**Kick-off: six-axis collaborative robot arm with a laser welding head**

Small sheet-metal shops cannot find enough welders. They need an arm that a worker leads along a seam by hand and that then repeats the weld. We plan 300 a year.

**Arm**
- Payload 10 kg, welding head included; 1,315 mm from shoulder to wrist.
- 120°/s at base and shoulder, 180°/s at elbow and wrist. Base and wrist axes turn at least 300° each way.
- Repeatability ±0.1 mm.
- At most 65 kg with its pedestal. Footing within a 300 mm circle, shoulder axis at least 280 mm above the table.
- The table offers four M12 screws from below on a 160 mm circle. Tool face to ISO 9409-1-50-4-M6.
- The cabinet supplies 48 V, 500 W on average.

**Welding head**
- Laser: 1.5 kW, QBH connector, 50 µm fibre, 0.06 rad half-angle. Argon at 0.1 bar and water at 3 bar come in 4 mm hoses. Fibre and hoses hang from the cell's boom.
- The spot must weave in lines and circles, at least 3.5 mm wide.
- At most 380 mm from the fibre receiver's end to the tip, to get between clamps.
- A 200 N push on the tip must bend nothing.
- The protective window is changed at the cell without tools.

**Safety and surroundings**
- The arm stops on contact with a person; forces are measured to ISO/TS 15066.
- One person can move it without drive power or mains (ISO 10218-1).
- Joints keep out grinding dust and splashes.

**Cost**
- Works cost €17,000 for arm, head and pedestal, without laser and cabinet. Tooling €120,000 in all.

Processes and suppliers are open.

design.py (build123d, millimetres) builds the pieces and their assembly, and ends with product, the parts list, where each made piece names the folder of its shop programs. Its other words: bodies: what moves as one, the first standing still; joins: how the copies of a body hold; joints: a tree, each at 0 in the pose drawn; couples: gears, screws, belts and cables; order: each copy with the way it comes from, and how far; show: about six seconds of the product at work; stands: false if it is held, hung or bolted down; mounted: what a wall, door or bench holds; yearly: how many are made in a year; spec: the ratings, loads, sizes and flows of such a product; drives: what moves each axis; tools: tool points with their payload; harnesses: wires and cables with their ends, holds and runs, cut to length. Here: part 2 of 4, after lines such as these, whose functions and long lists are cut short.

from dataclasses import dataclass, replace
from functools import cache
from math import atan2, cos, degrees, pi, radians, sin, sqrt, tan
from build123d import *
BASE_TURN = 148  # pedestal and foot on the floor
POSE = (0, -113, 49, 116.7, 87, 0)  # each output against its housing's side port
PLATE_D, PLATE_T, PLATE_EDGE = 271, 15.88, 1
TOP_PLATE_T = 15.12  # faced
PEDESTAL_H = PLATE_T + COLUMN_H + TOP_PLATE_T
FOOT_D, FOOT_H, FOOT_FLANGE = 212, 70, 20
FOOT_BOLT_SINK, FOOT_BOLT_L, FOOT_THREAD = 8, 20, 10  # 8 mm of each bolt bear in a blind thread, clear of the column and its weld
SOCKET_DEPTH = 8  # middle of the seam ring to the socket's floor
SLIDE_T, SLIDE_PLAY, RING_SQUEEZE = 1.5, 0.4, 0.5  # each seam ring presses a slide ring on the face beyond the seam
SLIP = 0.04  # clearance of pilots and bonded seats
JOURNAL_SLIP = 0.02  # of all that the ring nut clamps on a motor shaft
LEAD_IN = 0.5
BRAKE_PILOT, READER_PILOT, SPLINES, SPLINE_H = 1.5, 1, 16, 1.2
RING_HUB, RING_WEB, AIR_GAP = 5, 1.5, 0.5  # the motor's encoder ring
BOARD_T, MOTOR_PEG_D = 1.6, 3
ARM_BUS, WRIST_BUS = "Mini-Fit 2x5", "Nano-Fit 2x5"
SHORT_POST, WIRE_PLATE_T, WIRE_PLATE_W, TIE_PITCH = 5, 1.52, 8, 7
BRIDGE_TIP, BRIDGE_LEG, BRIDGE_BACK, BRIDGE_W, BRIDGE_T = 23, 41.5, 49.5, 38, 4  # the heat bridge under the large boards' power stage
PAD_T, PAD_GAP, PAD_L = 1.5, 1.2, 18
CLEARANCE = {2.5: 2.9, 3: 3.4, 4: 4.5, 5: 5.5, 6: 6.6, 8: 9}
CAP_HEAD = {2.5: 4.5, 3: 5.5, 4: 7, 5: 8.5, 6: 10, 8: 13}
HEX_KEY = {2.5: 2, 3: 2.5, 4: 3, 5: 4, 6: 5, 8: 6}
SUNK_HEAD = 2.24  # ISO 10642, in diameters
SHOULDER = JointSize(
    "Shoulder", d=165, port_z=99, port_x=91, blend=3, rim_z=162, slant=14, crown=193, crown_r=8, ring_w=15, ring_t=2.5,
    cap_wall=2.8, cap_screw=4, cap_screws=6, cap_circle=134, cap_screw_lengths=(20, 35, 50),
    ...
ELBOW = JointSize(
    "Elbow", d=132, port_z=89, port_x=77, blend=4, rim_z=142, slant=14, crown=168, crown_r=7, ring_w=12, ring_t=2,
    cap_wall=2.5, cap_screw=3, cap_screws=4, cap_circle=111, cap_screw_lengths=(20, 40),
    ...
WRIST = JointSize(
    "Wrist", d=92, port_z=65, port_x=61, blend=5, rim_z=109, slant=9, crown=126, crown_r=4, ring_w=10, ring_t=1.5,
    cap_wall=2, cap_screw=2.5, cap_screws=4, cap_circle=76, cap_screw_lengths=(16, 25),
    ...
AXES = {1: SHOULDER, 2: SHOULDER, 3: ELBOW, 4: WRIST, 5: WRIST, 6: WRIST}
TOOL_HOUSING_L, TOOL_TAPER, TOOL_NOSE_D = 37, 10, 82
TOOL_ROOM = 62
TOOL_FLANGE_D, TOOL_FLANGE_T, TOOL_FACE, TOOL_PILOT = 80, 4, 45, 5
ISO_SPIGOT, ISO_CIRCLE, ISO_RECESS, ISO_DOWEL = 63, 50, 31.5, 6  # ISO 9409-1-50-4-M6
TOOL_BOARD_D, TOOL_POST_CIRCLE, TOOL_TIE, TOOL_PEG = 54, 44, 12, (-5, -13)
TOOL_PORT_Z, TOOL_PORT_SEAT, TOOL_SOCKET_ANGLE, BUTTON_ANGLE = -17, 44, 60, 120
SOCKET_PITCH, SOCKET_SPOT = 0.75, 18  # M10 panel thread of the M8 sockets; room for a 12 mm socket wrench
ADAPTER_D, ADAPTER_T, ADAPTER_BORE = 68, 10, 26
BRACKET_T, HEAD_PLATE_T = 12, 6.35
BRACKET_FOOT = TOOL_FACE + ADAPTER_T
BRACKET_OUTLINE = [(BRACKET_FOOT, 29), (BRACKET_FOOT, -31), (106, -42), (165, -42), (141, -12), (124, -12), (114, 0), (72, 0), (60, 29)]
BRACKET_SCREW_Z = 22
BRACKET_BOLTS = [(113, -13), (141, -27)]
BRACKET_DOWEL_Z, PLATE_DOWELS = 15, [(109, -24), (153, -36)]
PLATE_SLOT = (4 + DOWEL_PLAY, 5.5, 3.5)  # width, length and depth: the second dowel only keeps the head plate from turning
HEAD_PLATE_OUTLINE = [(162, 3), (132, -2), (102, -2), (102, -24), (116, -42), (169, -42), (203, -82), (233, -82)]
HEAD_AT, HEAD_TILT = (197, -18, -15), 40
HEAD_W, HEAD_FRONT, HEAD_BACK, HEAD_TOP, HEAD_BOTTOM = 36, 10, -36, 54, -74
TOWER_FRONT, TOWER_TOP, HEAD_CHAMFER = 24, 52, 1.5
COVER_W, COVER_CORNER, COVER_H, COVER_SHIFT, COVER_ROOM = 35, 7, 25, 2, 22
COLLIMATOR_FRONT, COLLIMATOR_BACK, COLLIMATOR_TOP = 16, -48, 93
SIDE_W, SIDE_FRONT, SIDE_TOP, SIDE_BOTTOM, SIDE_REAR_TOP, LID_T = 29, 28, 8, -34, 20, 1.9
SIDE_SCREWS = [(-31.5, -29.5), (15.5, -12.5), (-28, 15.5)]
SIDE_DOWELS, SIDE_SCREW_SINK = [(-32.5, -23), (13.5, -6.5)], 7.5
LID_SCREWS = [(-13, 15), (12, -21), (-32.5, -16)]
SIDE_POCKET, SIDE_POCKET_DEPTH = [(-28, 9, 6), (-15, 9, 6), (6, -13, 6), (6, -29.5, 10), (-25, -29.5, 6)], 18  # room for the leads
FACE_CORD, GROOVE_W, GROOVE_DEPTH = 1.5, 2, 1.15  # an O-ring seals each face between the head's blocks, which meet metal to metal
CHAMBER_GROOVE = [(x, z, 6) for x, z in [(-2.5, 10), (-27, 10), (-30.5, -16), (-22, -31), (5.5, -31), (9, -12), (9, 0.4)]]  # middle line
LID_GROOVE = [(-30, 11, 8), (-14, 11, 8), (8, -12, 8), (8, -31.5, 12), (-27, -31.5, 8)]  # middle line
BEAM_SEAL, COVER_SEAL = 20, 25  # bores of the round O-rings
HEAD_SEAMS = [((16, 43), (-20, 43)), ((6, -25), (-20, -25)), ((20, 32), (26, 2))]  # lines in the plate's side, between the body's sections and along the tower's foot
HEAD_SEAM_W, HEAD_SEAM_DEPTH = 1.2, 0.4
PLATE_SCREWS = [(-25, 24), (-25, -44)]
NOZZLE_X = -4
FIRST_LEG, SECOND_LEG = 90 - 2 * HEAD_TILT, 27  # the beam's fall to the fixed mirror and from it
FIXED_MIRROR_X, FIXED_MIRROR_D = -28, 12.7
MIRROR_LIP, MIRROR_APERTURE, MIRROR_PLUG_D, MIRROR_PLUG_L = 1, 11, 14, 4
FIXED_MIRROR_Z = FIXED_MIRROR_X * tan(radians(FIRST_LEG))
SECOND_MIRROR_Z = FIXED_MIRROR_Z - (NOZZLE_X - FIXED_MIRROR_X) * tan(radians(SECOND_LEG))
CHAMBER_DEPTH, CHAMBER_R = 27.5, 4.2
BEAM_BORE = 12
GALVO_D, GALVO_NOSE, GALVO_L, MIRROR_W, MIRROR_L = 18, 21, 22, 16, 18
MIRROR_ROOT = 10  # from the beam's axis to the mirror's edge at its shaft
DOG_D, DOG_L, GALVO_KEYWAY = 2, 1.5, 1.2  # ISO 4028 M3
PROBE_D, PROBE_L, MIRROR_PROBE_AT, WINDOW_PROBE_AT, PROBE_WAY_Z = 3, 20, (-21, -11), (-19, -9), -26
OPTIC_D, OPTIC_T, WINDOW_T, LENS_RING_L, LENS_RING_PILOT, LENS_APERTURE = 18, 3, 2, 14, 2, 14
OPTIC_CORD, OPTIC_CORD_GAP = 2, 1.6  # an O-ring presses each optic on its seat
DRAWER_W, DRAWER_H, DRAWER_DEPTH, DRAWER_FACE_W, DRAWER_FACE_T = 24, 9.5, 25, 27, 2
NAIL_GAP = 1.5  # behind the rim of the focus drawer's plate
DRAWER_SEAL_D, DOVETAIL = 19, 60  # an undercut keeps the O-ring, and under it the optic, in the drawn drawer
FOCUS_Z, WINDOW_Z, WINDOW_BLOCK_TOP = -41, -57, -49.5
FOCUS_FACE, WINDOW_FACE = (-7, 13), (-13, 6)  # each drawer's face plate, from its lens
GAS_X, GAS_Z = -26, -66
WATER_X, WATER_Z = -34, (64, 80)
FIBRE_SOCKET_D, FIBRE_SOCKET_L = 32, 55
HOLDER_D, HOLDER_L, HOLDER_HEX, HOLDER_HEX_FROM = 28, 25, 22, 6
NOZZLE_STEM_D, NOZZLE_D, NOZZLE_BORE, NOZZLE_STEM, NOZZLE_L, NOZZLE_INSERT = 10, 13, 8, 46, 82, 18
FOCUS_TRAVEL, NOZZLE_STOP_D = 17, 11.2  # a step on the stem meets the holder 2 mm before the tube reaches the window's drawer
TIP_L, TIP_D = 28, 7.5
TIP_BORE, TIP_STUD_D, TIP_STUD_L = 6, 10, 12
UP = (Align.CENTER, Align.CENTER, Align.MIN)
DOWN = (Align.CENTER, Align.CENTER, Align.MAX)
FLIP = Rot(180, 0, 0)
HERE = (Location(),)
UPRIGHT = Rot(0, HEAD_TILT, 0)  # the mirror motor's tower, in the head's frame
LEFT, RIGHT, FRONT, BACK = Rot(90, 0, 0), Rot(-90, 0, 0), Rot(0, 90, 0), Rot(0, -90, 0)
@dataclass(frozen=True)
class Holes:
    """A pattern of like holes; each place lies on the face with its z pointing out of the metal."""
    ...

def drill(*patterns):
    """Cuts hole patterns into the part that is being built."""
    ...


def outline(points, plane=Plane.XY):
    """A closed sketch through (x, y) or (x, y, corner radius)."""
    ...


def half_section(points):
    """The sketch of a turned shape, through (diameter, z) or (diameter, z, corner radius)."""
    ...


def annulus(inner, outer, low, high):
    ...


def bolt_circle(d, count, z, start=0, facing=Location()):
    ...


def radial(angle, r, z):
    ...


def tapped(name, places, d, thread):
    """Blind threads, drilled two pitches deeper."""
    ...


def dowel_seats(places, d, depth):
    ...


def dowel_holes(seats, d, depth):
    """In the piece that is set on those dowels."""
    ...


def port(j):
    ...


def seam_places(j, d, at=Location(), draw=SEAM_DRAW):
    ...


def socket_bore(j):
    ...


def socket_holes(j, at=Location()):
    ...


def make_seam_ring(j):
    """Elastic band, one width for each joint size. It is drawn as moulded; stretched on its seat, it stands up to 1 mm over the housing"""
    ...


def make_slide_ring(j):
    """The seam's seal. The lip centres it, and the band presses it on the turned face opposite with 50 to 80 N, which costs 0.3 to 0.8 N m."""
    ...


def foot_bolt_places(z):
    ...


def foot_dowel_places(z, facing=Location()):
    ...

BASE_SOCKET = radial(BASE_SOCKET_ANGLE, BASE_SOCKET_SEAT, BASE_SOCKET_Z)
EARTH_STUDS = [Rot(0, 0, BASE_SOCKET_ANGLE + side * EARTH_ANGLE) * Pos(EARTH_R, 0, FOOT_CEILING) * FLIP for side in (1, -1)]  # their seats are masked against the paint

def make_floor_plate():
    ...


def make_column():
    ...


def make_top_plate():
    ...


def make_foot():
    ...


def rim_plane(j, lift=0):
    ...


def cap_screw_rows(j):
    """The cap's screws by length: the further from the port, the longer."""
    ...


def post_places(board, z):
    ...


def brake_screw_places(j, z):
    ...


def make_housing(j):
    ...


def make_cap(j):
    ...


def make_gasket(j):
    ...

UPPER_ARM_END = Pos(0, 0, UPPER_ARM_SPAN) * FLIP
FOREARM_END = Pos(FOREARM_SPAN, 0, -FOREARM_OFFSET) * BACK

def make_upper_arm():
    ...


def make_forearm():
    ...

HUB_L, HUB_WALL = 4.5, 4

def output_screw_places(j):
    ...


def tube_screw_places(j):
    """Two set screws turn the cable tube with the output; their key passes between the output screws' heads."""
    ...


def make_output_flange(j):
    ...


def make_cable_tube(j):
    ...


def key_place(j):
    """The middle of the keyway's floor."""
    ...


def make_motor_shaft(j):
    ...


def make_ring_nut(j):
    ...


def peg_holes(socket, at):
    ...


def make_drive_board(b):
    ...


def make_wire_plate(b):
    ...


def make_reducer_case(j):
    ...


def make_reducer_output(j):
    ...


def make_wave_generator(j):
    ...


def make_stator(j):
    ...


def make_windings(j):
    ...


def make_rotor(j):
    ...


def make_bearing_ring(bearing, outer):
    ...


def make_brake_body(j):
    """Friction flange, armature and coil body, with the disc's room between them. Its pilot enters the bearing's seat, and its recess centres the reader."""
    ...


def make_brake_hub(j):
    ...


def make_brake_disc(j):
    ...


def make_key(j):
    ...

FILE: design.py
@cache
def make_motor_encoder_ring(j):
    """The outer of two magnetic tracks that lie in one plane under the reader. The ring nut clamps its hub on the brake's."""
    foot, web, track, rim = j.nut_z - RING_HUB, j.nut_z - RING_WEB, j.lid_z - AIR_GAP, j.reader_d - 6
    with BuildPart() as ring:
        revolve(half_section([(j.journal + 1, foot), (j.journal + 5, foot), (j.journal + 5, web), (rim, web), (rim, track), (j.nut_d + 2, track),
                              (j.nut_d + 2, j.nut_z), (j.journal, j.nut_z), (j.journal, foot + LEAD_IN)]), Axis.Z)
    return ring.part


@cache
def make_output_encoder_ring(j):
    """Its hub lies between the cable tube's collar and the tail bearing, and so sets the reading gap."""
    bore, track = j.tail_bearing[1], j.lid_z - AIR_GAP
    with BuildPart() as ring:
        revolve(half_section([(bore + 0.6, j.collar_top), (j.nut_d, j.collar_top), (j.nut_d, track), (bore + 1.8, track), (bore + 1.8, j.lid_z),
                              (bore, j.lid_z), (bore, j.collar_top + 0.3)]), Axis.Z)
    return ring.part


@cache
def make_encoder_reader(j):
    """A case with a pilot for the brake, and the tail bearing's seat in its lid."""
    _, _, bearing_d, width = j.tail_bearing
    z, room, pilot, seat = j.encoder_z, j.reader_d - 4, j.reader_d - JOURNAL_SLIP, bearing_d + JOURNAL_SLIP
    with BuildPart() as reader:
        revolve(half_section([(room, z - READER_PILOT), (pilot - 0.6, z - READER_PILOT), (pilot, z - READER_PILOT + 0.3), (pilot, z), (j.brake.d, z), (j.brake.d, z + 2),
                              (j.reader_d, z + 2), (j.reader_d, j.lid_z + 2), (bearing_d + 4, j.lid_z + 2), (bearing_d + 4, j.reader_top), (bearing_d - 2, j.reader_top),
                              (bearing_d - 2, j.lid_z + width), (seat, j.lid_z + width), (seat, j.lid_z), (room, j.lid_z)]), Axis.Z)
        drill(Holes("screw holes", brake_screw_places(j, z + 2), 3.2, 2))
    return reader.part


@cache
def make_gap_pad():
    with BuildPart() as pad:
        Box(PAD_L, BRIDGE_W, PAD_T, align=(Align.MIN, Align.CENTER, Align.MIN))
    return pad.part


# ---------------------------------------------------------------- tool end, in the frame of J6's output

TOOL_SOCKET = radial(TOOL_SOCKET_ANGLE, TOOL_PORT_SEAT, TOOL_PORT_Z)
BUTTON = radial(BUTTON_ANGLE, TOOL_PORT_SEAT, TOOL_PORT_Z)
TOOL_FLANGE_BACK = TOOL_PILOT - TOOL_HOUSING_L
TOOL_SCREW_CIRCLE = 72
TOOL_DOWEL = Pos(0, -ISO_CIRCLE / 2, -TOOL_FACE)
TOOL_FRAME = Location(Plane((0, 0, 0), x_dir=(0, 0, -1), z_dir=(-1, 0, 0)))  # x forward, z up


def tool_post_places(z):
    return bolt_circle(TOOL_POST_CIRCLE, 3, z, 60)


TOOL_HOUSING_HOLES = [tapped("flange threads", bolt_circle(TOOL_SCREW_CIRCLE, 8, -TOOL_HOUSING_L, 0, FLIP), 3, 7),
                      Holes("socket thread", [TOOL_SOCKET * Pos(0, 0, 1)], 10, 19, 17, fine=SOCKET_PITCH, counterbore=(SOCKET_SPOT, 1)),
                      Holes("button thread", [BUTTON * Pos(0, 0, 1)], 12, 19, 17, fine=1, counterbore=(SOCKET_SPOT, 1))]
TOOL_FLANGE_HOLES = [Holes("screw holes", bolt_circle(TOOL_SCREW_CIRCLE, 8, -TOOL_HOUSING_L - TOOL_FLANGE_T, 0, FLIP), 3.4, TOOL_FLANGE_T + 0.5, sunk=True),
                     tapped("tool threads", bolt_circle(ISO_CIRCLE, 4, -TOOL_FACE, 45, FLIP), 6, 8),
                     Holes("pin hole", [TOOL_DOWEL * FLIP], ISO_DOWEL + 0.01, 7, reamed=True),  # 6 H7
                     tapped("post threads", tool_post_places(TOOL_FLANGE_BACK), 3, 7)]
BRACKET_TOP_SCREW = Pos(BRACKET_FOOT + 3, -BRACKET_T / 2, BRACKET_SCREW_Z) * FRONT
BRACKET_LOW_SCREW = Pos(TOOL_FACE, -BRACKET_T / 2, -BRACKET_SCREW_Z) * BACK
BRACKET_DOWELS = [Pos(BRACKET_FOOT, -BRACKET_T / 2, side * BRACKET_DOWEL_Z) * FRONT for side in (1, -1)]
HEAD_DOWELS = [Pos(x, 0, z) * RIGHT for x, z in PLATE_DOWELS]
ADAPTER_HOLES = [Holes("tool screw holes", bolt_circle(ISO_CIRCLE, 4, -BRACKET_FOOT, 45, FLIP), CLEARANCE[6], ADAPTER_T + 0.5, counterbore=(11, 6.5)),
                 Holes("bracket thread", [TOOL_FRAME * BRACKET_TOP_SCREW * Pos(0, 0, -3)], 5, ADAPTER_T + 3.5, ADAPTER_T + 2),
                 Holes("bracket screw hole", [TOOL_FRAME * BRACKET_LOW_SCREW], CLEARANCE[5], ADAPTER_T + 0.5, sunk=True),
                 dowel_seats([TOOL_DOWEL], ISO_DOWEL, ADAPTER_T + 1), dowel_seats([TOOL_FRAME * p for p in BRACKET_DOWELS], 3, 5)]
BRACKET_HOLES = [Holes("plate bolt threads", [Pos(x, 0, z) * RIGHT for x, z in BRACKET_BOLTS], 8, BRACKET_T + 5, BRACKET_T + 3),
                 Holes("top screw hole", [BRACKET_TOP_SCREW * Pos(0, 0, 8)], CLEARANCE[5], 12, counterbore=(9, 8)),
                 tapped("low screw thread", [BRACKET_LOW_SCREW * Pos(0, 0, -ADAPTER_T)], 5, 12),
                 dowel_holes(BRACKET_DOWELS, 3, 5), dowel_seats(HEAD_DOWELS, 4, 7.5)]
HEAD_PLACE = Pos(*HEAD_AT) * Rot(0, -HEAD_TILT, 0)
HEAD_PLATE_HOLES = [Holes("bolt holes", [Pos(x, HEAD_PLATE_T, z) * RIGHT for x, z in BRACKET_BOLTS], CLEARANCE[8], HEAD_PLATE_T + 1),
                    Holes("head screw holes", [HEAD_PLACE * Pos(x, HEAD_W / 2 + HEAD_PLATE_T, z) * RIGHT for x, z in PLATE_SCREWS], CLEARANCE[5], HEAD_PLATE_T + 1, sunk=True),
                    dowel_holes(HEAD_DOWELS[:1], 4, 4)]


def tool_housing_outside():
    j = WRIST
    return [(TOOL_NOSE_D, -TOOL_HOUSING_L), (j.port_d, TOOL_TAPER - TOOL_HOUSING_L), (j.port_d, -j.face), (j.ring_seat, -j.face), (j.ring_seat, j.lip)]


def tool_housing_inside():
    return [*socket_bore(WRIST), (TOOL_ROOM, -SOCKET_DEPTH), (TOOL_ROOM, -TOOL_HOUSING_L)]


@cache
def make_tool_housing():
    with BuildPart() as housing:
        revolve(half_section(tool_housing_outside() + tool_housing_inside()), Axis.Z)
        drill(*socket_holes(WRIST), *TOOL_HOUSING_HOLES)
    return housing.part


def tool_flange_outside():
    shoulder, pilot = -TOOL_HOUSING_L - TOOL_FLANGE_T, TOOL_ROOM - SLIP
    return [(ISO_SPIGOT - 1, -TOOL_FACE), (ISO_SPIGOT, LEAD_IN - TOOL_FACE), (ISO_SPIGOT, shoulder), (TOOL_FLANGE_D - 1, shoulder), (TOOL_FLANGE_D, shoulder + LEAD_IN),
            (TOOL_FLANGE_D, -TOOL_HOUSING_L), (pilot, -TOOL_HOUSING_L), (pilot, TOOL_FLANGE_BACK - LEAD_IN), (pilot - 1, TOOL_FLANGE_BACK)]


def tool_flange_recess():
    return [(ISO_RECESS + 1, -TOOL_FACE), (ISO_RECESS, LEAD_IN - TOOL_FACE), (ISO_RECESS, 6 - TOOL_FACE)]


@cache
def make_tool_flange():
    with BuildPart() as flange:
        revolve(half_section([*tool_flange_outside(), (0, TOOL_FLANGE_BACK), (0, 6 - TOOL_FACE), *tool_flange_recess()[::-1]]), Axis.Z)
        drill(*TOOL_FLANGE_HOLES)
    return flange.part


@cache
def make_tool_board():
    with BuildPart() as board:
        Cylinder(TOOL_BOARD_D / 2, BOARD_T, align=UP)
        with Locations(*tool_post_places(0), (TOOL_TIE, TIE_PITCH / 2), (TOOL_TIE, -TIE_PITCH / 2)):
            Hole(1.6)
        drill(peg_holes(WRIST_BUS, TOOL_PEG))
    return board.part


def adapter_outside():
    pilot = ISO_RECESS - SLIP
    return [(pilot - 1, 4 - TOOL_FACE), (pilot, 3.5 - TOOL_FACE), (pilot, -TOOL_FACE), (ADAPTER_D, -TOOL_FACE), (ADAPTER_D, 1 - BRACKET_FOOT), (ADAPTER_D - 2, -BRACKET_FOOT)]


@cache
def make_adapter():
    with BuildPart() as adapter:
        revolve(half_section([*adapter_outside(), (ADAPTER_BORE, -BRACKET_FOOT), (ADAPTER_BORE, 4 - TOOL_FACE)]), Axis.Z)
        drill(*ADAPTER_HOLES)
    return adapter.part


def bracket_outline():
    return [(x, z) if x < 70 else (x, z, 4.5) for x, z in BRACKET_OUTLINE]


@cache
def make_bracket():
    with BuildPart() as bracket:
        extrude(outline(bracket_outline(), Plane.XZ), amount=BRACKET_T)
        drill(*BRACKET_HOLES)
    return bracket.part


def head_plate_outline():
    return [(x, z, 4) for x, z in HEAD_PLATE_OUTLINE]


def plate_slot_angle():
    """The slot points at the first dowel."""
    (x0, z0), (x1, z1) = PLATE_DOWELS
    return degrees(atan2(z1 - z0, x1 - x0))


@cache
def make_head_plate():
    width, length, depth = PLATE_SLOT
    with BuildPart() as plate:
        extrude(outline(head_plate_outline(), Plane.XZ), amount=-HEAD_PLATE_T)
        with BuildSketch(Plane.XZ):
            with Locations(PLATE_DOWELS[1]):
                SlotOverall(length, width, rotation=plate_slot_angle())
        extrude(amount=-depth, mode=Mode.SUBTRACT)
        drill(*HEAD_PLATE_HOLES)
    return plate.part


# ---------------------------------------------------------------- laser head
# The beam: fibre socket, collimating lens, first swinging mirror, fixed mirror, second swinging mirror, focus lens, window, nozzle.
# It is 4.8 mm across behind the collimator; the mirrors show it 8.4 mm or more, and the first one's shaft stays 5 mm from its axis.
# The focus lies 2 mm inside the tip; sliding the nozzle tube into its holder sets it up to 15 mm beyond.
# A dog point in each motor's keyway clocks it within half a degree. The amplifiers' offsets then centre the laser's red pilot beam in the tip.

def upright(forward, up):
    """A point of the tower's outline as x, z of the head."""
    point = (UPRIGHT * Pos(forward, 0, up)).position
    return point.X, point.Z


def on_tower_front(forward, x):
    """Where an upright face meets the line of that x."""
    return x, (x * cos(radians(HEAD_TILT)) - forward) / sin(radians(HEAD_TILT))


def on_tower_level(up, z):
    """Where a level face meets the line of that z."""
    return (up - z * cos(radians(HEAD_TILT))) / sin(radians(HEAD_TILT)), z


def on_left(x, z, out=0):
    return Pos(x, -HEAD_W / 2 - out, z) * LEFT


def cover_screw_places(up):
    return [UPRIGHT * Pos(COVER_SHIFT + 11.6 * side, 11.6 * side, up) for side in (1, -1)]


def collimator_screw_places(z):
    return [Pos(x, y, z) for x in (11, -20) for y in (13, -13)]


def window_screw_places(z):
    return [Pos(NOZZLE_X + x, y, z) * FLIP for x in (9, -14) for y in (14.8, -14.8)]


def drawer_screw_places(x, z):
    return [Pos(x, y, z + WINDOW_FACE[0] + 4) * FRONT for y in (9, -9)]


FIRST_GALVO = UPRIGHT * Rot(0, 0, 180)
SECOND_MIRROR_TURN = 180 + (90 - SECOND_LEG) / 2  # its face halves the angle between the fixed mirror and the nozzle
SECOND_AXIS = Pos(NOZZLE_X, 0, SECOND_MIRROR_Z) * LEFT
SECOND_GALVO = SECOND_AXIS * Rot(0, 0, SECOND_MIRROR_TURN)
GALVO_CASES = [axis * Rot(0, 0, -90) for axis in (UPRIGHT, SECOND_AXIS)]  # each keyway toward its screw
FIXED_MIRROR = Pos(FIXED_MIRROR_X, 0, FIXED_MIRROR_Z) * Rot(0, 90 + (SECOND_LEG - FIRST_LEG) / 2, 0) * Pos(0, 0, -OPTIC_T)
FIRST_CLAMP = UPRIGHT * Pos(0, -HEAD_W / 2, GALVO_NOSE + 8) * LEFT
SECOND_CLAMP = Pos(NOZZLE_X, -GALVO_NOSE - 4, SIDE_BOTTOM) * FLIP
COVER_SOCKET = UPRIGHT * Pos(COVER_SHIFT, -COVER_W / 2, TOWER_TOP + 13) * LEFT
LID_SOCKET_AT = (-19, 0)
LID_SOCKET = on_left(*LID_SOCKET_AT, SIDE_W + LID_T)
GAS_INLET = Pos(GAS_X, 0, HEAD_BOTTOM) * FLIP
GAS_PLUG = Pos(HEAD_BACK, 0, GAS_Z) * BACK
WATER_PORTS = [on_left(WATER_X, z) for z in WATER_Z]
WATER_PLUG = Pos(WATER_X, 0, COLLIMATOR_TOP)
NOZZLE = Pos(NOZZLE_X, 0, HEAD_BOTTOM) * FLIP
NOZZLE_CLAMP = radial(90, HOLDER_HEX / 2, 13)
COLLIMATOR_SEAT = LENS_RING_L - LENS_RING_PILOT + OPTIC_CORD_GAP + OPTIC_T
SIDE_PINS = [on_left(x, z) for x, z in SIDE_DOWELS]
MIRROR_PROBE = on_left(*MIRROR_PROBE_AT, SIDE_W - SIDE_POCKET_DEPTH)  # its tip stands in the mirrors' room, where stray light heats it
WINDOW_PROBE = Pos(*WINDOW_PROBE_AT, WINDOW_BLOCK_TOP + PROBE_L / 2)  # its tip lies behind the window's drawer
COLLIMATOR_FACE, WINDOW_BLOCK_FACE, COVER_FACE = Pos(0, 0, HEAD_TOP), Pos(NOZZLE_X, 0, WINDOW_BLOCK_TOP) * FLIP, UPRIGHT * Pos(COVER_SHIFT, 0, TOWER_TOP)
IN_GROOVE = Pos(0, 0, -GROOVE_DEPTH / 2)
MIRROR_CELL = Holes("mirror cell", [FIXED_MIRROR * Pos(0, 0, -6.2) * FLIP], MIRROR_PLUG_D, 6.2 + OPTIC_T, 7.6, fine=1)

HEAD_BODY_HOLES = [
    Holes("beam entry", [Pos(0, 0, HEAD_TOP)], BEAM_BORE, HEAD_TOP + 2, counterbore=(OPTIC_D, LENS_RING_PILOT)),
    tapped("collimator threads", collimator_screw_places(HEAD_TOP), 3, 8),
    Holes("beam exit", [Pos(NOZZLE_X, 0, WINDOW_BLOCK_TOP) * FLIP], BEAM_BORE, SECOND_MIRROR_Z - WINDOW_BLOCK_TOP),
    tapped("window block threads", window_screw_places(WINDOW_BLOCK_TOP), 2.5, 6.5),
    tapped("side housing threads", [on_left(x, z) for x, z in SIDE_SCREWS], 3, 10),
    tapped("plate threads", [Pos(x, HEAD_W / 2, z) * RIGHT for x, z in PLATE_SCREWS], 5, 11),
    Holes("drawer lock thread", [on_left(NOZZLE_X, FOCUS_Z)], 3, 8.5, 7.5),
    Holes("motor seat", [UPRIGHT * Pos(0, 0, TOWER_TOP)], MIRROR_W + 0.5, TOWER_TOP + 2, counterbore=(GALVO_D, TOWER_TOP - GALVO_NOSE)),
    tapped("cover threads", cover_screw_places(TOWER_TOP), 2.5, 6),
    Holes("motor clamp thread", [FIRST_CLAMP], 3, 12.5, 11.5),
    dowel_seats(SIDE_PINS, 3, 5),
    Holes("mirror aperture", MIRROR_CELL.places, MIRROR_APERTURE, MIRROR_CELL.depth + MIRROR_LIP + 0.5),
    MIRROR_CELL,
    Holes("way for the probe's leads", [on_left(WINDOW_PROBE_AT[0], PROBE_WAY_Z)], 5, HEAD_W / 2 + WINDOW_PROBE_AT[1] + 1.6),
    Holes("probe seat", [Pos(*WINDOW_PROBE_AT, WINDOW_BLOCK_TOP) * FLIP], PROBE_D + 0.1, PROBE_WAY_Z - WINDOW_BLOCK_TOP)]
NOZZLE_THREAD = Holes("nozzle thread", [NOZZLE], 14, 9, 7.5, fine=1)
WINDOW_BLOCK_HOLES = [
    Holes("beam bore", [NOZZLE], BEAM_BORE, WINDOW_BLOCK_TOP - HEAD_BOTTOM + 0.5),
    NOZZLE_THREAD,
    Holes("screw holes", window_screw_places(HEAD_BOTTOM), CLEARANCE[2.5], WINDOW_BLOCK_TOP - HEAD_BOTTOM + 0.5),
    Holes("gas inlet", [GAS_INLET], 5, 10.5, 5.5),
    Holes("gas way", [GAS_PLUG], 4, NOZZLE_X - HEAD_BACK - 3, 5.5),
    Holes("drawer threads", drawer_screw_places(HEAD_FRONT, WINDOW_Z), 3, 10, 9, counterbore=(CLEARANCE[3], 4)),
    Holes("probe well", [Pos(*WINDOW_PROBE_AT, WINDOW_BLOCK_TOP)], PROBE_D + 0.3, PROBE_L / 2 + 0.5)]
COLLIMATOR_HOLES = [
    Holes("beam bore", [Pos(0, 0, HEAD_TOP) * FLIP], LENS_APERTURE, COLLIMATOR_TOP - HEAD_TOP, counterbore=(OPTIC_D, COLLIMATOR_SEAT)),
    Holes("fibre socket thread", [Pos(0, 0, COLLIMATOR_TOP)], 22, 12, 10, fine=1),
    Holes("screw holes", collimator_screw_places(COLLIMATOR_TOP), 3.4, COLLIMATOR_TOP - HEAD_TOP + 0.5, counterbore=(6, 6)),
    Holes("water ports", WATER_PORTS, 5, HEAD_W / 2 + 2, 6),
    Holes("water way", [WATER_PLUG], 5, COLLIMATOR_TOP - WATER_Z[0] + 2, 6.5)]
COVER_HOLES = [
    Holes("room for the leads", [UPRIGHT * Pos(COVER_SHIFT, 0, TOWER_TOP) * FLIP], COVER_ROOM, COVER_H - 3),
    Holes("screw holes", cover_screw_places(TOWER_TOP + COVER_H), CLEARANCE[2.5], COVER_H + 0.5, counterbore=(5, 5)),
    Holes("socket thread", [COVER_SOCKET], 10, 12, 10, fine=SOCKET_PITCH)]
SIDE_HOLES = [
    Holes("motor seat", [on_left(NOZZLE_X, SECOND_MIRROR_Z, SIDE_W)], MIRROR_W + 0.5, SIDE_W + 0.5, counterbore=(GALVO_D, HEAD_W / 2 + SIDE_W - GALVO_NOSE)),
    Holes("screw holes", [on_left(x, z, SIDE_W) for x, z in SIDE_SCREWS], 3.4, SIDE_W + 0.5, counterbore=(6, SIDE_SCREW_SINK)),
    tapped("lid threads", [on_left(x, z, SIDE_W) for x, z in LID_SCREWS], 3, 7.5),
    Holes("probe seat", [on_left(*MIRROR_PROBE_AT, SIDE_W)], PROBE_D + 0.1, SIDE_W + 0.5),
    Holes("way for the probe's leads", [on_left(WINDOW_PROBE_AT[0], PROBE_WAY_Z, SIDE_W)], 5, SIDE_W + 0.5),
    dowel_holes(SIDE_PINS, 3, 5),
    Holes("motor clamp thread", [SECOND_CLAMP], 3, 10.5, 9.5)]
HOLDER_CLAMP = Holes("clamp thread", [NOZZLE_CLAMP], 4, 9.5, 8)


def head_outline():
    return [(HEAD_BACK, HEAD_TOP), (HEAD_BACK, WINDOW_BLOCK_TOP), *head_front(), on_tower_level(TOWER_TOP, HEAD_TOP)]


def head_front():
    return [(HEAD_FRONT, WINDOW_BLOCK_TOP), (*on_tower_front(TOWER_FRONT, HEAD_FRONT), 8), upright(TOWER_FRONT, TOWER_TOP)]


def chamber_outline():
    """The mirrors' room; the fixed mirror looks in through its slanted back wall"""
    wall = [(FIXED_MIRROR * Pos(along, 0, OPTIC_T + MIRROR_LIP)).position for along in (-13.2, 10)]
    return [(x, z, CHAMBER_R) for x, z in [(-3, 8), *((p.X, p.Z) for p in wall), (-12, -20), (-12, -29), (4, -29), (7, -12), (7, -0.5)]]


def groove_line(line):
    """The middle of an O-ring's groove, from an outline or from the bore of a round ring."""
    if isinstance(line, list):
        return outline(line)
    with BuildSketch() as circle:
        Circle((line + FACE_CORD) / 2)
    return circle.sketch


def cut_groove(line, place):
    """Cuts an O-ring's groove into the part that is being built; the place lies on the face with its z pointing out of the metal."""
    middle = groove_line(line)
    with BuildSketch(Plane(place)) as groove:
        add(offset(middle, GROOVE_W / 2, mode=Mode.PRIVATE))
        add(offset(middle, -GROOVE_W / 2, mode=Mode.PRIVATE), mode=Mode.SUBTRACT)
    extrude(groove.sketch, amount=-GROOVE_DEPTH, mode=Mode.SUBTRACT)


@cache
def make_laid_o_ring(*corners):
    """A standard O-ring as it lies in a shaped groove."""
    path = outline(corners).wire()
    with BuildPart() as seal:
        with BuildSketch(Plane(path @ 0, z_dir=path % 0)):
            Circle(FACE_CORD / 2)
        sweep(path=path)
    return seal.part


def drawer_slot(z, play=0):
    w, h = DRAWER_W / 2 - play, DRAWER_H / 2 - play
    return [(y, z + up, 3.5 - play) for y, up in ((w, h), (-w, h), (-w, -h), (w, -h))]


def cut_drawer_slot(block, z):
    """The chamfer at its mouth leads the drawer's O-ring in."""
    extrude(outline(drawer_slot(z), Plane.YZ.offset(HEAD_FRONT)), amount=-DRAWER_DEPTH, mode=Mode.SUBTRACT)
    front = next(face for face in block.faces().filter_by(Plane.YZ) if face.inner_wires())
    chamfer(front.inner_wires()[0].edges(), LEAD_IN)


@cache
def make_head_body():
    with BuildPart() as body:
        extrude(outline(head_outline(), Plane.XZ), amount=HEAD_W / 2, both=True)
        rims = [edge for side in body.faces().filter_by(Plane.XZ) for edge in side.edges()]
        chamfer([edge for edge in rims if edge.center().X > HEAD_FRONT - 1 and edge.center().Z < TOWER_TOP / 2], HEAD_CHAMFER)
        extrude(outline(chamber_outline(), Plane.XZ.offset(HEAD_W / 2)), amount=-CHAMBER_DEPTH, mode=Mode.SUBTRACT)
        cut_drawer_slot(body, FOCUS_Z)
        for line, face in ((CHAMBER_GROOVE, on_left(0, 0)), (COVER_SEAL, COVER_FACE), (BEAM_SEAL, COLLIMATOR_FACE), (BEAM_SEAL, WINDOW_BLOCK_FACE)):
            cut_groove(line, face)
        with BuildSketch(Plane.XZ.offset(-HEAD_W / 2)):
            for start, end in HEAD_SEAMS:
                SlotCenterPoint((Vector(start) + Vector(end)) / 2, end, HEAD_SEAM_W)
        extrude(amount=HEAD_SEAM_DEPTH, mode=Mode.SUBTRACT)
        drill(*HEAD_BODY_HOLES)
    return body.part


def chamfered_box(x0, x1, half, corner):
    side = [(x0, half - corner), (x0 + corner, half), (x1 - corner, half), (x1, half - corner)]
    return side + [(x, -y) for x, y in side[::-1]]


def window_block_outline():
    return [(HEAD_BACK, HEAD_W / 2), *chamfered_box(HEAD_BACK, HEAD_FRONT, HEAD_W / 2, HEAD_CHAMFER)[2:6], (HEAD_BACK, -HEAD_W / 2)]


@cache
def make_window_block():
    with BuildPart() as block:
        extrude(outline(window_block_outline(), Plane.XY.offset(HEAD_BOTTOM)), amount=WINDOW_BLOCK_TOP - HEAD_BOTTOM)
        cut_drawer_slot(block, WINDOW_Z)
        drill(*WINDOW_BLOCK_HOLES)
    return block.part


def collimator_outline():
    return chamfered_box(COLLIMATOR_BACK, COLLIMATOR_FRONT, HEAD_W / 2, HEAD_CHAMFER)


@cache
def make_collimator_block():
    with BuildPart() as block:
        extrude(outline(collimator_outline(), Plane.XY.offset(HEAD_TOP)), amount=COLLIMATOR_TOP - HEAD_TOP)
        drill(*COLLIMATOR_HOLES)
    return block.part


def cover_outline():
    return chamfered_box(COVER_SHIFT - COVER_W / 2, COVER_SHIFT + COVER_W / 2, COVER_W / 2, COVER_CORNER)


def cover_holes():
    """In the cover's own, upright frame."""
    return [Holes(**{**vars(h), "places": [UPRIGHT.inverse() * p for p in h.places]}) for h in COVER_HOLES]


@cache
def make_motor_cover():
    with BuildPart() as cover:
        extrude(outline(cover_outline(), Plane.XY.offset(TOWER_TOP)), amount=COVER_H)
        chamfer(cover.edges().group_by(Axis.Z)[-1], HEAD_CHAMFER)
        drill(*cover_holes())
    return cover.part


def side_outline():
    foot = (SIDE_FRONT + SIDE_BOTTOM * sin(radians(HEAD_TILT))) / cos(radians(HEAD_TILT))
    return [(x, z, 3) for x, z in [upright(SIDE_FRONT, SIDE_TOP), on_tower_level(SIDE_TOP, SIDE_REAR_TOP), (HEAD_BACK, SIDE_REAR_TOP), (HEAD_BACK, SIDE_BOTTOM), (foot, SIDE_BOTTOM)]]


@cache
def make_side_housing():
    with BuildPart() as housing:
        extrude(outline(side_outline(), Plane.XZ.offset(HEAD_W / 2)), amount=SIDE_W)
        extrude(outline(SIDE_POCKET, Plane.XZ.offset(HEAD_W / 2 + SIDE_W)), amount=-SIDE_POCKET_DEPTH, mode=Mode.SUBTRACT)
        cut_groove(LID_GROOVE, on_left(0, 0, SIDE_W))
        drill(*SIDE_HOLES)
    return housing.part


def side_lid_face():
    with BuildSketch() as face:
        add(outline(side_outline()))
        with Locations(*LID_SCREWS):
            Circle(1.7, mode=Mode.SUBTRACT)
        with Locations(LID_SOCKET_AT):
            Circle(5.1, mode=Mode.SUBTRACT)
    return face.sketch


@cache
def make_side_lid():
    with BuildPart() as lid:
        extrude(side_lid_face(), amount=LID_T)
    return lid.part


def drawer_face(face):
    return [(y, z, 2) for y, z in ((DRAWER_FACE_W / 2, face[1]), (-DRAWER_FACE_W / 2, face[1]), (-DRAWER_FACE_W / 2, face[0]), (DRAWER_FACE_W / 2, face[0]))]


def drawer_heel():
    """What lies on the head of the focus drawer's plate; finger nails go behind the rest."""
    low, high = FOCUS_FACE[0] + NAIL_GAP, FOCUS_FACE[1] - 2 * NAIL_GAP
    return [(side * (DRAWER_W / 2 - DRAWER_PLAY), z, 2) for side, z in ((1, high), (-1, high), (-1, low), (1, low))]


DRAWER_PLAY = 0.05
DRAWER_TOP = DRAWER_H / 2 - DRAWER_PLAY
UNDERCUT_Z = DRAWER_H / 2 - OPTIC_CORD_GAP
UNDERCUT_D = OPTIC_D + 2 * (DRAWER_TOP - UNDERCUT_Z - 0.2) / tan(radians(DOVETAIL))


def drawer_holes(face):
    depth = (WINDOW_T if face == WINDOW_FACE else OPTIC_T) + OPTIC_CORD_GAP - DRAWER_PLAY
    seat = Holes("lens seat", [Pos(NOZZLE_X, 0, DRAWER_TOP)], LENS_APERTURE, DRAWER_H, counterbore=(OPTIC_D, depth))
    screws = Holes("threads that keep the thumb screws", drawer_screw_places(HEAD_FRONT + DRAWER_FACE_T, 0), 3, DRAWER_FACE_T + 2.2, DRAWER_FACE_T + 1.2)
    return [seat, screws] if face == WINDOW_FACE else [seat]

@cache
def make_drawer(face):
    with BuildPart() as drawer:
        gap = NAIL_GAP if face == FOCUS_FACE else 0
        extrude(outline(drawer_face(face), Plane.YZ.offset(HEAD_FRONT + gap)), amount=DRAWER_FACE_T)
        if gap:
            extrude(outline(drawer_heel(), Plane.YZ.offset(HEAD_FRONT)), amount=gap)
        extrude(outline(drawer_slot(0, DRAWER_PLAY), Plane.YZ.offset(HEAD_FRONT)), amount=0.3 - DRAWER_DEPTH)
        drill(*drawer_holes(face))
        with Locations((NOZZLE_X, 0, UNDERCUT_Z)):
            Cone(UNDERCUT_D / 2, OPTIC_D / 2, DRAWER_TOP - UNDERCUT_Z - 0.2, align=UP, mode=Mode.SUBTRACT)
    return drawer.part


def lens_ring_outside():
    """It centres the collimator block on the body, and bears on the lens's O-ring."""
    return [(OPTIC_D - 0.6, LENS_RING_L), (OPTIC_D - SLIP, LENS_RING_L - 0.3), (OPTIC_D - SLIP, 0)]


@cache
def make_lens_ring():
    with BuildPart() as ring:
        revolve(half_section([*lens_ring_outside(), (LENS_APERTURE, 0), (LENS_APERTURE, LENS_RING_L)]), Axis.Z)
    return ring.part


MIRROR_PLUG_HOLES = Holes("pin wrench holes", bolt_circle(8, 2, MIRROR_PLUG_L), 2, 2)


def mirror_plug_outside():
    return [(MIRROR_PLUG_D - 1.2, 0), (MIRROR_PLUG_D, 0.6), (MIRROR_PLUG_D, MIRROR_PLUG_L)]


@cache
def make_mirror_plug():
    """It presses the fixed mirror's face on its seat through an O-ring, and takes up the light that passes the coating."""
    with BuildPart() as plug:
        revolve(half_section([(0, 0), *mirror_plug_outside(), (0, MIRROR_PLUG_L)]), Axis.Z)
        drill(MIRROR_PLUG_HOLES)
    return plug.part


def holder_outside():
    """From the nozzle's end: collar, hexagon, flange, and the M14 x 1 stud with its relief."""
    return [(16, HOLDER_L), (18, HOLDER_L - 1), (18, 20), (22, 20), (25, 18.5), (25, 4), (HOLDER_D - 1, 4), (HOLDER_D, 3.5), (HOLDER_D, 0),
            (12.5, 0), (12.5, -2), (14, -2), (14, -5.4), (12.8, -6)]


def holder_inside():
    return [(NOZZLE_STEM_D, HOLDER_L), (NOZZLE_STEM_D, -6)]


@cache
def make_nozzle_holder():
    with BuildPart() as holder:
        revolve(half_section(holder_outside() + holder_inside()[::-1]), Axis.Z)
        with Locations(*bolt_circle(HOLDER_HEX + 4, 6, HOLDER_HEX_FROM, 30)):
            Box(4, 20, HOLDER_L, align=UP, mode=Mode.SUBTRACT)
        drill(HOLDER_CLAMP)
    return holder.part


def nozzle_tube_outside():
    stem = NOZZLE_STEM_D - SLIP - 0.02  # with room for the nickel
    stop = NOZZLE_INSERT + FOCUS_TRAVEL
    return [(stem - 1, 0), (stem, LEAD_IN), (stem, stop), (NOZZLE_STOP_D, stop), (NOZZLE_STOP_D, NOZZLE_STEM - 1), (NOZZLE_D, NOZZLE_STEM), (NOZZLE_D, NOZZLE_L)]


TIP_THREAD = Holes("tip thread", [Pos(0, 0, NOZZLE_L)], TIP_STUD_D, TIP_STUD_L + 4, TIP_STUD_L + 2, fine=1)


@cache
def make_nozzle_tube():
    with BuildPart() as tube:
        revolve(half_section([*nozzle_tube_outside(), (NOZZLE_BORE, NOZZLE_L), (NOZZLE_BORE, 0)]), Axis.Z)
        drill(TIP_THREAD)
    return tube.part


def tip_outside():
    """From the point: cone, collar, and the M10 x 1 stud with its relief."""
    d, end = TIP_STUD_D, -TIP_STUD_L
    return [(TIP_D, TIP_L), (11, 5), (11, 3), (14, 2.5), (14, 0), (d - 1.5, 0), (d - 1.5, -2), (d, -2), (d, end + 0.6), (d - 1.2, end)]


@cache
def make_nozzle_tip():
    with BuildPart() as tip:
        revolve(half_section([*tip_outside(), (TIP_BORE, -TIP_STUD_L), (TIP_BORE, TIP_L)]), Axis.Z)
    return tip.part


@cache
def make_fibre_socket():
    """QBH receiver with its locking collar; it holds the fibre's end 15 mm over its shoulder, in the collimating lens's focus."""
    d, top = FIBRE_SOCKET_D, FIBRE_SOCKET_L
    with BuildPart() as socket:
        revolve(half_section([(14, -8), (22, -8), (22, 0), (d - 3, 0), (d - 3, 13), (d + 3, 13), (d + 3, 19), (d - 1, 19), (d - 1, 21), (d, 21),
                              (d, top - 1.5), (d - 3, top), (19, top), (19, 19), (14, 19)]), Axis.Z)
    return socket.part


@cache
def make_optic(d, sag=0, t=OPTIC_T):
    """A window or mirror; with a sag, a plano-convex lens."""
    with BuildPart() as optic:
        with BuildSketch(Plane.XZ):
            with BuildLine():
                edge, land = d / 2 - 0.03, (d / 2 - 2.2, t)
                Polyline((0, t + sag), (0, 0), (edge, 0), (edge, t), land)
                TangentArc((0, t + sag), land, tangent=(1, 0)) if sag else Line((0, t), land)
            make_face()
        revolve(axis=Axis.Z)
    return optic.part


@cache
def make_o_ring(outside, cord):
    with BuildPart() as seal:
        Torus((outside - cord) / 2, cord / 2)
    return seal.part


@cache
def make_galvo_case():
    with BuildPart() as case:
        with Locations((0, 0, GALVO_NOSE)):
            Cylinder((GALVO_D - SLIP) / 2, GALVO_L, align=UP)
            Cylinder(1.55, GALVO_L - 4, align=UP, mode=Mode.SUBTRACT)
        with Locations((GALVO_D / 2, 0, GALVO_NOSE)):
            Box(2 * GALVO_KEYWAY, DOG_D + SLIP, GALVO_L, align=UP, mode=Mode.SUBTRACT)
    return case.part


@cache
def make_galvo_mirror():
    """The rotor with its mirror, whose face looks along x."""
    with BuildPart() as rotor:
        with Locations((0, 0, MIRROR_ROOT)):
            Box(1.2, MIRROR_W, MIRROR_L, align=(Align.MAX, Align.CENTER, Align.MAX))
        with Locations((0, 0, MIRROR_ROOT - 0.5)):
            Cylinder(1.5, GALVO_NOSE + GALVO_L - MIRROR_ROOT - 3.6, align=UP)
    return rotor.part


# ---------------------------------------------------------------- standard parts

def cut_key_socket(across, top, depth):
    with BuildSketch(Plane.XY.offset(top)) as hexagon:
        RegularPolygon(across / 2, 6, major_radius=False)
    extrude(hexagon.sketch, amount=-depth, mode=Mode.SUBTRACT)


@cache
def make_cap_screw(d, length):
    with BuildPart() as screw:
        Cylinder(CAP_HEAD[d] / 2, d, align=UP)
        Cylinder(d / 2, length, align=DOWN)
        cut_key_socket(HEX_KEY[d], d, 0.55 * d)
    return screw.part


@cache
def make_sunk_screw(d, length):
    with BuildPart() as screw:
        revolve(half_section([(0, 0), (SUNK_HEAD * d, 0), (d, (1 - SUNK_HEAD) * d / 2), (d, -length), (0, -length)]), Axis.Z)
        cut_key_socket((d + 1) / 2, 0, 0.45 * d)
    return screw.part


@cache
def make_set_screw(d, length):
    with BuildPart() as screw:
        Cylinder(d / 2, length, align=DOWN)
        chamfer(screw.edges().sort_by(Axis.Z)[0], 0.12 * d)
        cut_key_socket(d / 2, 0, 0.5 * d)
    return screw.part


@cache
def make_dog_screw():
    with BuildPart() as screw:
        revolve(half_section([(0, 0), (3, 0), (3, DOG_L - 6), (DOG_D, DOG_L - 6), (DOG_D, -6), (0, -6)]), Axis.Z)
        cut_key_socket(1.5, 0, 1.5)
    return screw.part


@cache
def make_thumb_screw():
    """Captive: its neck turns free in the drawer's thread, so that the loosened screws are the drawer's handles."""
    with BuildPart() as screw:
        revolve(half_section([(0, 7), (6.4, 7), (7, 6.7), (7, 2.5), (5, 2.5), (5, 0), (2.2, 0), (2.2, -6), (3, -6), (3, -10), (0, -10)]), Axis.Z)
        with Locations(*bolt_circle(7.4, 12, 2.5)):
            Cylinder(0.5, 4.5, align=UP, mode=Mode.SUBTRACT)
    return screw.part


@cache
def make_hex_bolt():
    with BuildPart() as bolt:
        with BuildSketch():
            RegularPolygon(6.5, 6, major_radius=False)
        extrude(amount=5.3)
        Cylinder(4, 20, align=DOWN)
    return bolt.part


@cache
def make_washer():
    with BuildPart() as washer:
        revolve(annulus(8.4, 16, 0, 1.6), Axis.Z)
    return washer.part


@cache
def make_dowel(d, length):
    with BuildPart() as pin:
        Cylinder(d / 2, length, align=UP)
        chamfer(pin.edges().filter_by(GeomType.CIRCLE), d / 10)
    return pin.part


def post_thread(length):
    return min(length - 1, 7)


@cache
def make_post(length):
    with BuildPart() as post:
        with BuildSketch():
            RegularPolygon(2.75, 6, major_radius=False)
        extrude(amount=length)
        Cylinder(1.5, 6, align=DOWN)
        drill(Holes("thread", [Pos(0, 0, length)], 3, post_thread(length)))
    return post.part


@cache
def make_panel_socket(thread, length, head, height, pins, shell=0):
    """A round socket that screws into a wall from outside."""
    shell = shell or thread
    with BuildPart() as socket:
        Cylinder(thread / 2, length, align=DOWN)
        with BuildSketch():
            RegularPolygon(head / 2, 6)
        extrude(amount=2)
        Cylinder(shell / 2, height, align=UP)
        drill(Holes("contacts", bolt_circle(shell / 2.5, pins, height), shell / 12, 5))
        revolve(annulus(0.62 * shell, 0.8 * shell, height - 6, height), Axis.Z, mode=Mode.SUBTRACT)
    return socket.part


@cache
def make_socket_nut():
    with BuildPart() as nut:
        with BuildSketch():
            RegularPolygon(6, 6, major_radius=False)
            Circle(5, mode=Mode.SUBTRACT)
        extrude(amount=-2.5)
    return nut.part


@cache
def make_button_body():
    with BuildPart() as body:
        revolve(half_section([(0, -14), (12, -14), (12, 0), (14, 0), (14, 1.5, 0.3), (9.1, 1.5), (9.1, -3.5), (0, -3.5)]), Axis.Z)
        with Locations(*bolt_circle(13 + 2, 2, 0)):
            Box(2, 14, 2, align=UP, mode=Mode.SUBTRACT)  # 13 mm spanner flats
    return body.part


@cache
def make_button():
    with BuildPart() as button:
        revolve(half_section([(0, -2), (9, -2), (9, 1.8, 0.5), (0, 1.8)]), Axis.Z)
    return button.part


@cache
def make_push_in_fitting():
    with BuildPart() as fitting:
        with BuildSketch():
            RegularPolygon(4.5, 6, major_radius=False)
        extrude(amount=4)
        revolve(half_section([(0, -4), (5, -4), (5, 0), (8.8, 0), (8.8, 12), (6, 12), (6, 13), (8, 13), (8, 14), (0, 14)]), Axis.Z)
        drill(Holes("bore", [Pos(0, 0, 14)], 2.5, 18, counterbore=(4, 12)))
    return fitting.part


# ---------------------------------------------------------------- where everything stands

PEDESTAL = Rot(0, 0, BASE_TURN)
FOOT = PEDESTAL * Pos(0, 0, PEDESTAL_H)
HOUSING, OUTPUT = {}, {}
turn = {axis: Rot(0, 0, angle) for axis, angle in zip(AXES, POSE)}
OUTPUT[1] = FOOT * Pos(0, 0, FOOT_H)
HOUSING[1] = OUTPUT[1] * turn[1]
OUTPUT[2] = HOUSING[1] * port(SHOULDER)
HOUSING[2] = OUTPUT[2] * turn[2]
UPPER_ARM_ROOT = HOUSING[2] * port(SHOULDER)
HOUSING[3] = UPPER_ARM_ROOT * UPPER_ARM_END * port(ELBOW).inverse()
OUTPUT[3] = HOUSING[3] * turn[3]
for axis in (4, 5, 6):
    HOUSING[axis] = OUTPUT[axis - 1] * (FOREARM_END if axis == 4 else Location()) * port(WRIST).inverse()
    OUTPUT[axis] = HOUSING[axis] * turn[axis]
TOOL = OUTPUT[6] * TOOL_FRAME
HEAD = TOOL * HEAD_PLACE
SEAMS = {SHOULDER: [OUTPUT[1], OUTPUT[2], UPPER_ARM_ROOT],
         ELBOW: [UPPER_ARM_ROOT * UPPER_ARM_END, OUTPUT[3]],
         WRIST: [OUTPUT[3] * FOREARM_END, OUTPUT[4], OUTPUT[5], OUTPUT[6]]}
NOZZLE_TUBE = HEAD * NOZZLE * Pos(0, 0, HOLDER_L - NOZZLE_INSERT)


def axes_of(j):
    return [axis for axis, size in AXES.items() if size == j]


def placed(frame, piece, places):
    return [frame * place * piece for place in places]


def in_housings(j, piece, places=HERE):
    return [copy for axis in axes_of(j) for copy in placed(HOUSING[axis], piece, places)]


def on_outputs(j, piece, places=HERE):
    return [copy for axis in axes_of(j) for copy in placed(OUTPUT[axis], piece, places)]


def at_seams(j, piece, places=HERE):
    return [copy for seam in SEAMS[j] for copy in placed(seam, piece, places)]


def seam_screws(j):
    return at_seams(j, make_sunk_screw(j.screw, j.screw_lengths[0]), seam_places(j, j.ring_seat))


def slide_rings(j):
    return at_seams(j, make_slide_ring(j), [Pos(0, 0, j.face - SLIDE_T)])


def seam_dowels(j):
    return at_seams(j, make_dowel(j.screw, 8), [Pos(0, j.dowel_r, -SOCKET_DEPTH - 3)])


def output_screws(j):
    return on_outputs(j, make_cap_screw(j.screw, j.screw_lengths[1]), output_screw_places(j))


def reducer_screws(j):
    return in_housings(j, make_cap_screw(j.screw, j.screw_lengths[2]), bolt_circle(j.reducer.flange_circle, 12, j.seat - j.reducer.flange_t, 15, FLIP))


def input_screws(j):
    return in_housings(j, make_cap_screw(j.reducer.input_screw, j.screw_lengths[4]), bolt_circle(j.reducer.input_circle, 6, j.input_heads))


def brake_screws(j):
    return in_housings(j, make_cap_screw(3, j.screw_lengths[3]), brake_screw_places(j, j.encoder_z + 2))


def cap_screws(j, row):
    return in_housings(j, make_cap_screw(j.cap_screw, j.cap_screw_lengths[row]), cap_screw_rows(j)[row])


def bearing_rings(j, outer):
    return in_housings(j, make_bearing_ring(j.bearing, outer), [Pos(0, 0, j.wall_z)])


def tail_bearing_rings(j, outer):
    return in_housings(j, make_bearing_ring(j.tail_bearing, outer), [Pos(0, 0, j.lid_z)])


def tube_screws(j):
    return on_outputs(j, make_set_screw(2.5, HUB_WALL), [place * Pos(0, 0, -SLIP / 2) for place in tube_screw_places(j)])


def on_large_decks(piece, places=HERE):
    return [copy for j in (SHOULDER, ELBOW) for copy in in_housings(j, piece, [Pos(0, 0, j.deck) * place for place in places])]


def posts(j):
    return in_housings(j, make_post(j.post), post_places(j.board, j.deck))


def drive_boards(j):
    return in_housings(j, make_drive_board(j.board), [Pos(0, 0, j.board_z)])


def short_posts(j):
    return in_housings(j, make_post(SHORT_POST), post_places(j.board, j.board_z + BOARD_T)[:2])


def wire_plates(j):
    return in_housings(j, make_wire_plate(j.board), [Pos(j.board.post_x, 0, j.wire_plate_z)])


def board_screws(j):
    return in_housings(j, make_cap_screw(3, 5), post_places(j.board, j.wire_plate_z + WIRE_PLATE_T)[:2] + post_places(j.board, j.board_z + BOARD_T)[2:])


def in_drawer(z, depth):
    """So far under the roof of that slot."""
    return HEAD * Pos(NOZZLE_X, 0, z + DRAWER_H / 2 - depth)


def galvo_screws():
    """Their dog points bear on the floors of the mirror motors' keyways."""
    mouths = [(FIRST_CLAMP, HEAD_W / 2), (SECOND_CLAMP, SECOND_MIRROR_Z - SIDE_BOTTOM)]
    return placed(HEAD, make_dog_screw(), [mouth * Pos(0, 0, 6 + GALVO_D / 2 - GALVO_KEYWAY - to_axis) for mouth, to_axis in mouths])


if __name__ == "__main__":
    assembly = Compound(children=[
        PEDESTAL * make_floor_plate(),  # Floor plate-1
        PEDESTAL * Pos(0, 0, PLATE_T) * make_column(),  # Column-1
        FOOT * Pos(0, 0, -TOP_PLATE_T) * make_top_plate(),  # Top plate-1
        *placed(FOOT, make_dowel(8, 16), foot_dowel_places(-9)),  # Foot dowel
        FOOT * make_foot(),  # Foot-1
        *placed(FOOT, make_cap_screw(8, FOOT_BOLT_L), foot_bolt_places(FOOT_FLANGE - FOOT_BOLT_SINK)),  # Foot bolt
        FOOT * BASE_SOCKET * make_panel_socket(20, 12, 27.7, 18, 9, shell=23),  # Base socket-1
        *placed(FOOT, make_cap_screw(4, 6), EARTH_STUDS),  # Earth screw
        UPPER_ARM_ROOT * make_upper_arm(),  # Upper arm-1
        OUTPUT[3] * make_forearm(),  # Forearm-1

        *in_housings(SHOULDER, make_housing(SHOULDER)),  # Shoulder housing
        *in_housings(SHOULDER, make_cap(SHOULDER)),  # Shoulder cap
        *in_housings(SHOULDER, make_gasket(SHOULDER), [rim_plane(SHOULDER).location]),  # Shoulder gasket
        *cap_screws(SHOULDER, 0),  # Shoulder short cap screw
        *cap_screws(SHOULDER, 1),  # Shoulder middle cap screw
        *cap_screws(SHOULDER, 2),  # Shoulder long cap screw
        *at_seams(SHOULDER, make_seam_ring(SHOULDER)),  # Shoulder seam ring
        *slide_rings(SHOULDER),  # Shoulder slide ring
        *seam_screws(SHOULDER),  # Shoulder seam screw
        *seam_dowels(SHOULDER),  # Shoulder seam dowel
        *on_outputs(SHOULDER, make_output_flange(SHOULDER)),  # Shoulder output flange
        *on_outputs(SHOULDER, make_cable_tube(SHOULDER)),  # Shoulder cable tube
        *on_outputs(SHOULDER, make_reducer_output(SHOULDER)),  # Shoulder reducer output
        *on_outputs(SHOULDER, make_output_encoder_ring(SHOULDER)),  # Shoulder output encoder ring
        *in_housings(SHOULDER, make_reducer_case(SHOULDER)),  # Shoulder reducer case
        *in_housings(SHOULDER, make_wave_generator(SHOULDER)),  # Shoulder wave generator
        *in_housings(SHOULDER, make_stator(SHOULDER)),  # Shoulder stator
        *in_housings(SHOULDER, make_windings(SHOULDER)),  # Shoulder windings
        *in_housings(SHOULDER, make_rotor(SHOULDER)),  # Shoulder rotor
        *in_housings(SHOULDER, make_motor_shaft(SHOULDER)),  # Shoulder motor shaft
        *in_housings(SHOULDER, make_brake_body(SHOULDER)),  # Shoulder brake body
        *in_housings(SHOULDER, make_brake_disc(SHOULDER)),  # Shoulder brake disc
        *in_housings(SHOULDER, make_motor_encoder_ring(SHOULDER)),  # Shoulder motor encoder ring
        *in_housings(SHOULDER, make_encoder_reader(SHOULDER)),  # Shoulder encoder reader
        *in_housings(SHOULDER, make_brake_hub(SHOULDER)),  # Shoulder brake hub
        *in_housings(SHOULDER, make_key(SHOULDER), [key_place(SHOULDER)]),  # Shoulder shaft key
        *in_housings(SHOULDER, make_ring_nut(SHOULDER)),  # Shoulder ring nut
        *tail_bearing_rings(SHOULDER, outer=False),  # Shoulder tail bearing inner ring
        *tail_bearing_rings(SHOULDER, outer=True),  # Shoulder tail bearing outer ring
        *bearing_rings(SHOULDER, outer=False),  # Shoulder bearing inner ring
        *bearing_rings(SHOULDER, outer=True),  # Shoulder bearing outer ring
        *output_screws(SHOULDER),  # Shoulder output screw
        *reducer_screws(SHOULDER),  # Shoulder reducer screw
        *input_screws(SHOULDER),  # Shoulder input screw
        *brake_screws(SHOULDER),  # Shoulder brake screw

        *in_housings(ELBOW, make_housing(ELBOW)),  # Elbow housing
        *in_housings(ELBOW, make_cap(ELBOW)),  # Elbow cap
        *in_housings(ELBOW, make_gasket(ELBOW), [rim_plane(ELBOW).location]),  # Elbow gasket
        *cap_screws(ELBOW, 0),  # Elbow short cap screw
        *cap_screws(ELBOW, 1),  # Elbow long cap screw
        *at_seams(ELBOW, make_seam_ring(ELBOW)),  # Elbow seam ring
        *slide_rings(ELBOW),  # Elbow slide ring
        *seam_screws(ELBOW),  # Elbow seam screw
        *seam_dowels(ELBOW),  # Elbow seam dowel
        *on_outputs(ELBOW, make_output_flange(ELBOW)),  # Elbow output flange
        *on_outputs(ELBOW, make_cable_tube(ELBOW)),  # Elbow cable tube
        *on_outputs(ELBOW, make_reducer_output(ELBOW)),  # Elbow reducer output
        *on_outputs(ELBOW, make_output_encoder_ring(ELBOW)),  # Elbow output encoder ring
        *in_housings(ELBOW, make_reducer_case(ELBOW)),  # Elbow reducer case
        *in_housings(ELBOW, make_wave_generator(ELBOW)),  # Elbow wave generator
        *in_housings(ELBOW, make_stator(ELBOW)),  # Elbow stator
        *in_housings(ELBOW, make_windings(ELBOW)),  # Elbow windings
        *in_housings(ELBOW, make_rotor(ELBOW)),  # Elbow rotor
        *in_housings(ELBOW, make_motor_shaft(ELBOW)),  # Elbow motor shaft
        *in_housings(ELBOW, make_brake_body(ELBOW)),  # Elbow brake body
        *in_housings(ELBOW, make_brake_disc(ELBOW)),  # Elbow brake disc
        *in_housings(ELBOW, make_motor_encoder_ring(ELBOW)),  # Elbow motor encoder ring
        *in_housings(ELBOW, make_encoder_reader(ELBOW)),  # Elbow encoder reader
        *in_housings(ELBOW, make_brake_hub(ELBOW)),  # Elbow brake hub
        *in_housings(ELBOW, make_key(ELBOW), [key_place(ELBOW)]),  # Elbow shaft key
        *in_housings(ELBOW, make_ring_nut(ELBOW)),  # Elbow ring nut
        *tail_bearing_rings(ELBOW, outer=False),  # Elbow tail bearing inner ring
        *tail_bearing_rings(ELBOW, outer=True),  # Elbow tail bearing outer ring
        *bearing_rings(ELBOW, outer=False),  # Elbow bearing inner ring
        *bearing_rings(ELBOW, outer=True),  # Elbow bearing outer ring
        *output_screws(ELBOW),  # Elbow output screw
        *reducer_screws(ELBOW),  # Elbow reducer screw
        *input_screws(ELBOW),  # Elbow input screw
        *brake_screws(ELBOW),  # Elbow brake screw

        *in_housings(WRIST, make_housing(WRIST)),  # Wrist housing
        *in_housings(WRIST, make_cap(WRIST)),  # Wrist cap
        *in_housings(WRIST, make_gasket(WRIST), [rim_plane(WRIST).location]),  # Wrist gasket
        *cap_screws(WRIST, 0),  # Wrist short cap screw
        *cap_screws(WRIST, 1),  # Wrist long cap screw
        *at_seams(WRIST, make_seam_ring(WRIST)),  # Wrist seam ring
        *slide_rings(WRIST),  # Wrist slide ring
        *seam_screws(WRIST),  # Wrist seam screw
        *seam_dowels(WRIST),  # Wrist seam dowel
        *on_outputs(WRIST, make_output_flange(WRIST)),  # Wrist output flange
        *on_outputs(WRIST, make_cable_tube(WRIST)),  # Wrist cable tube
        *on_outputs(WRIST, make_reducer_output(WRIST)),  # Wrist reducer output
        *on_outputs(WRIST, make_output_encoder_ring(WRIST)),  # Wrist output encoder ring
        *in_housings(WRIST, make_reducer_case(WRIST)),  # Wrist reducer case
        *in_housings(WRIST, make_wave_generator(WRIST)),  # Wrist wave generator
        *in_housings(WRIST, make_stator(WRIST)),  # Wrist stator
        *in_housings(WRIST, make_windings(WRIST)),  # Wrist windings
        *in_housings(WRIST, make_rotor(WRIST)),  # Wrist rotor
        *in_housings(WRIST, make_motor_shaft(WRIST)),  # Wrist motor shaft
        *in_housings(WRIST, make_brake_body(WRIST)),  # Wrist brake body
        *in_housings(WRIST, make_brake_disc(WRIST)),  # Wrist brake disc
        *in_housings(WRIST, make_motor_encoder_ring(WRIST)),  # Wrist motor encoder ring
        *in_housings(WRIST, make_encoder_reader(WRIST)),  # Wrist encoder reader
        *in_housings(WRIST, make_brake_hub(WRIST)),  # Wrist brake hub
        *in_housings(WRIST, make_key(WRIST), [key_place(WRIST)]),  # Wrist shaft key
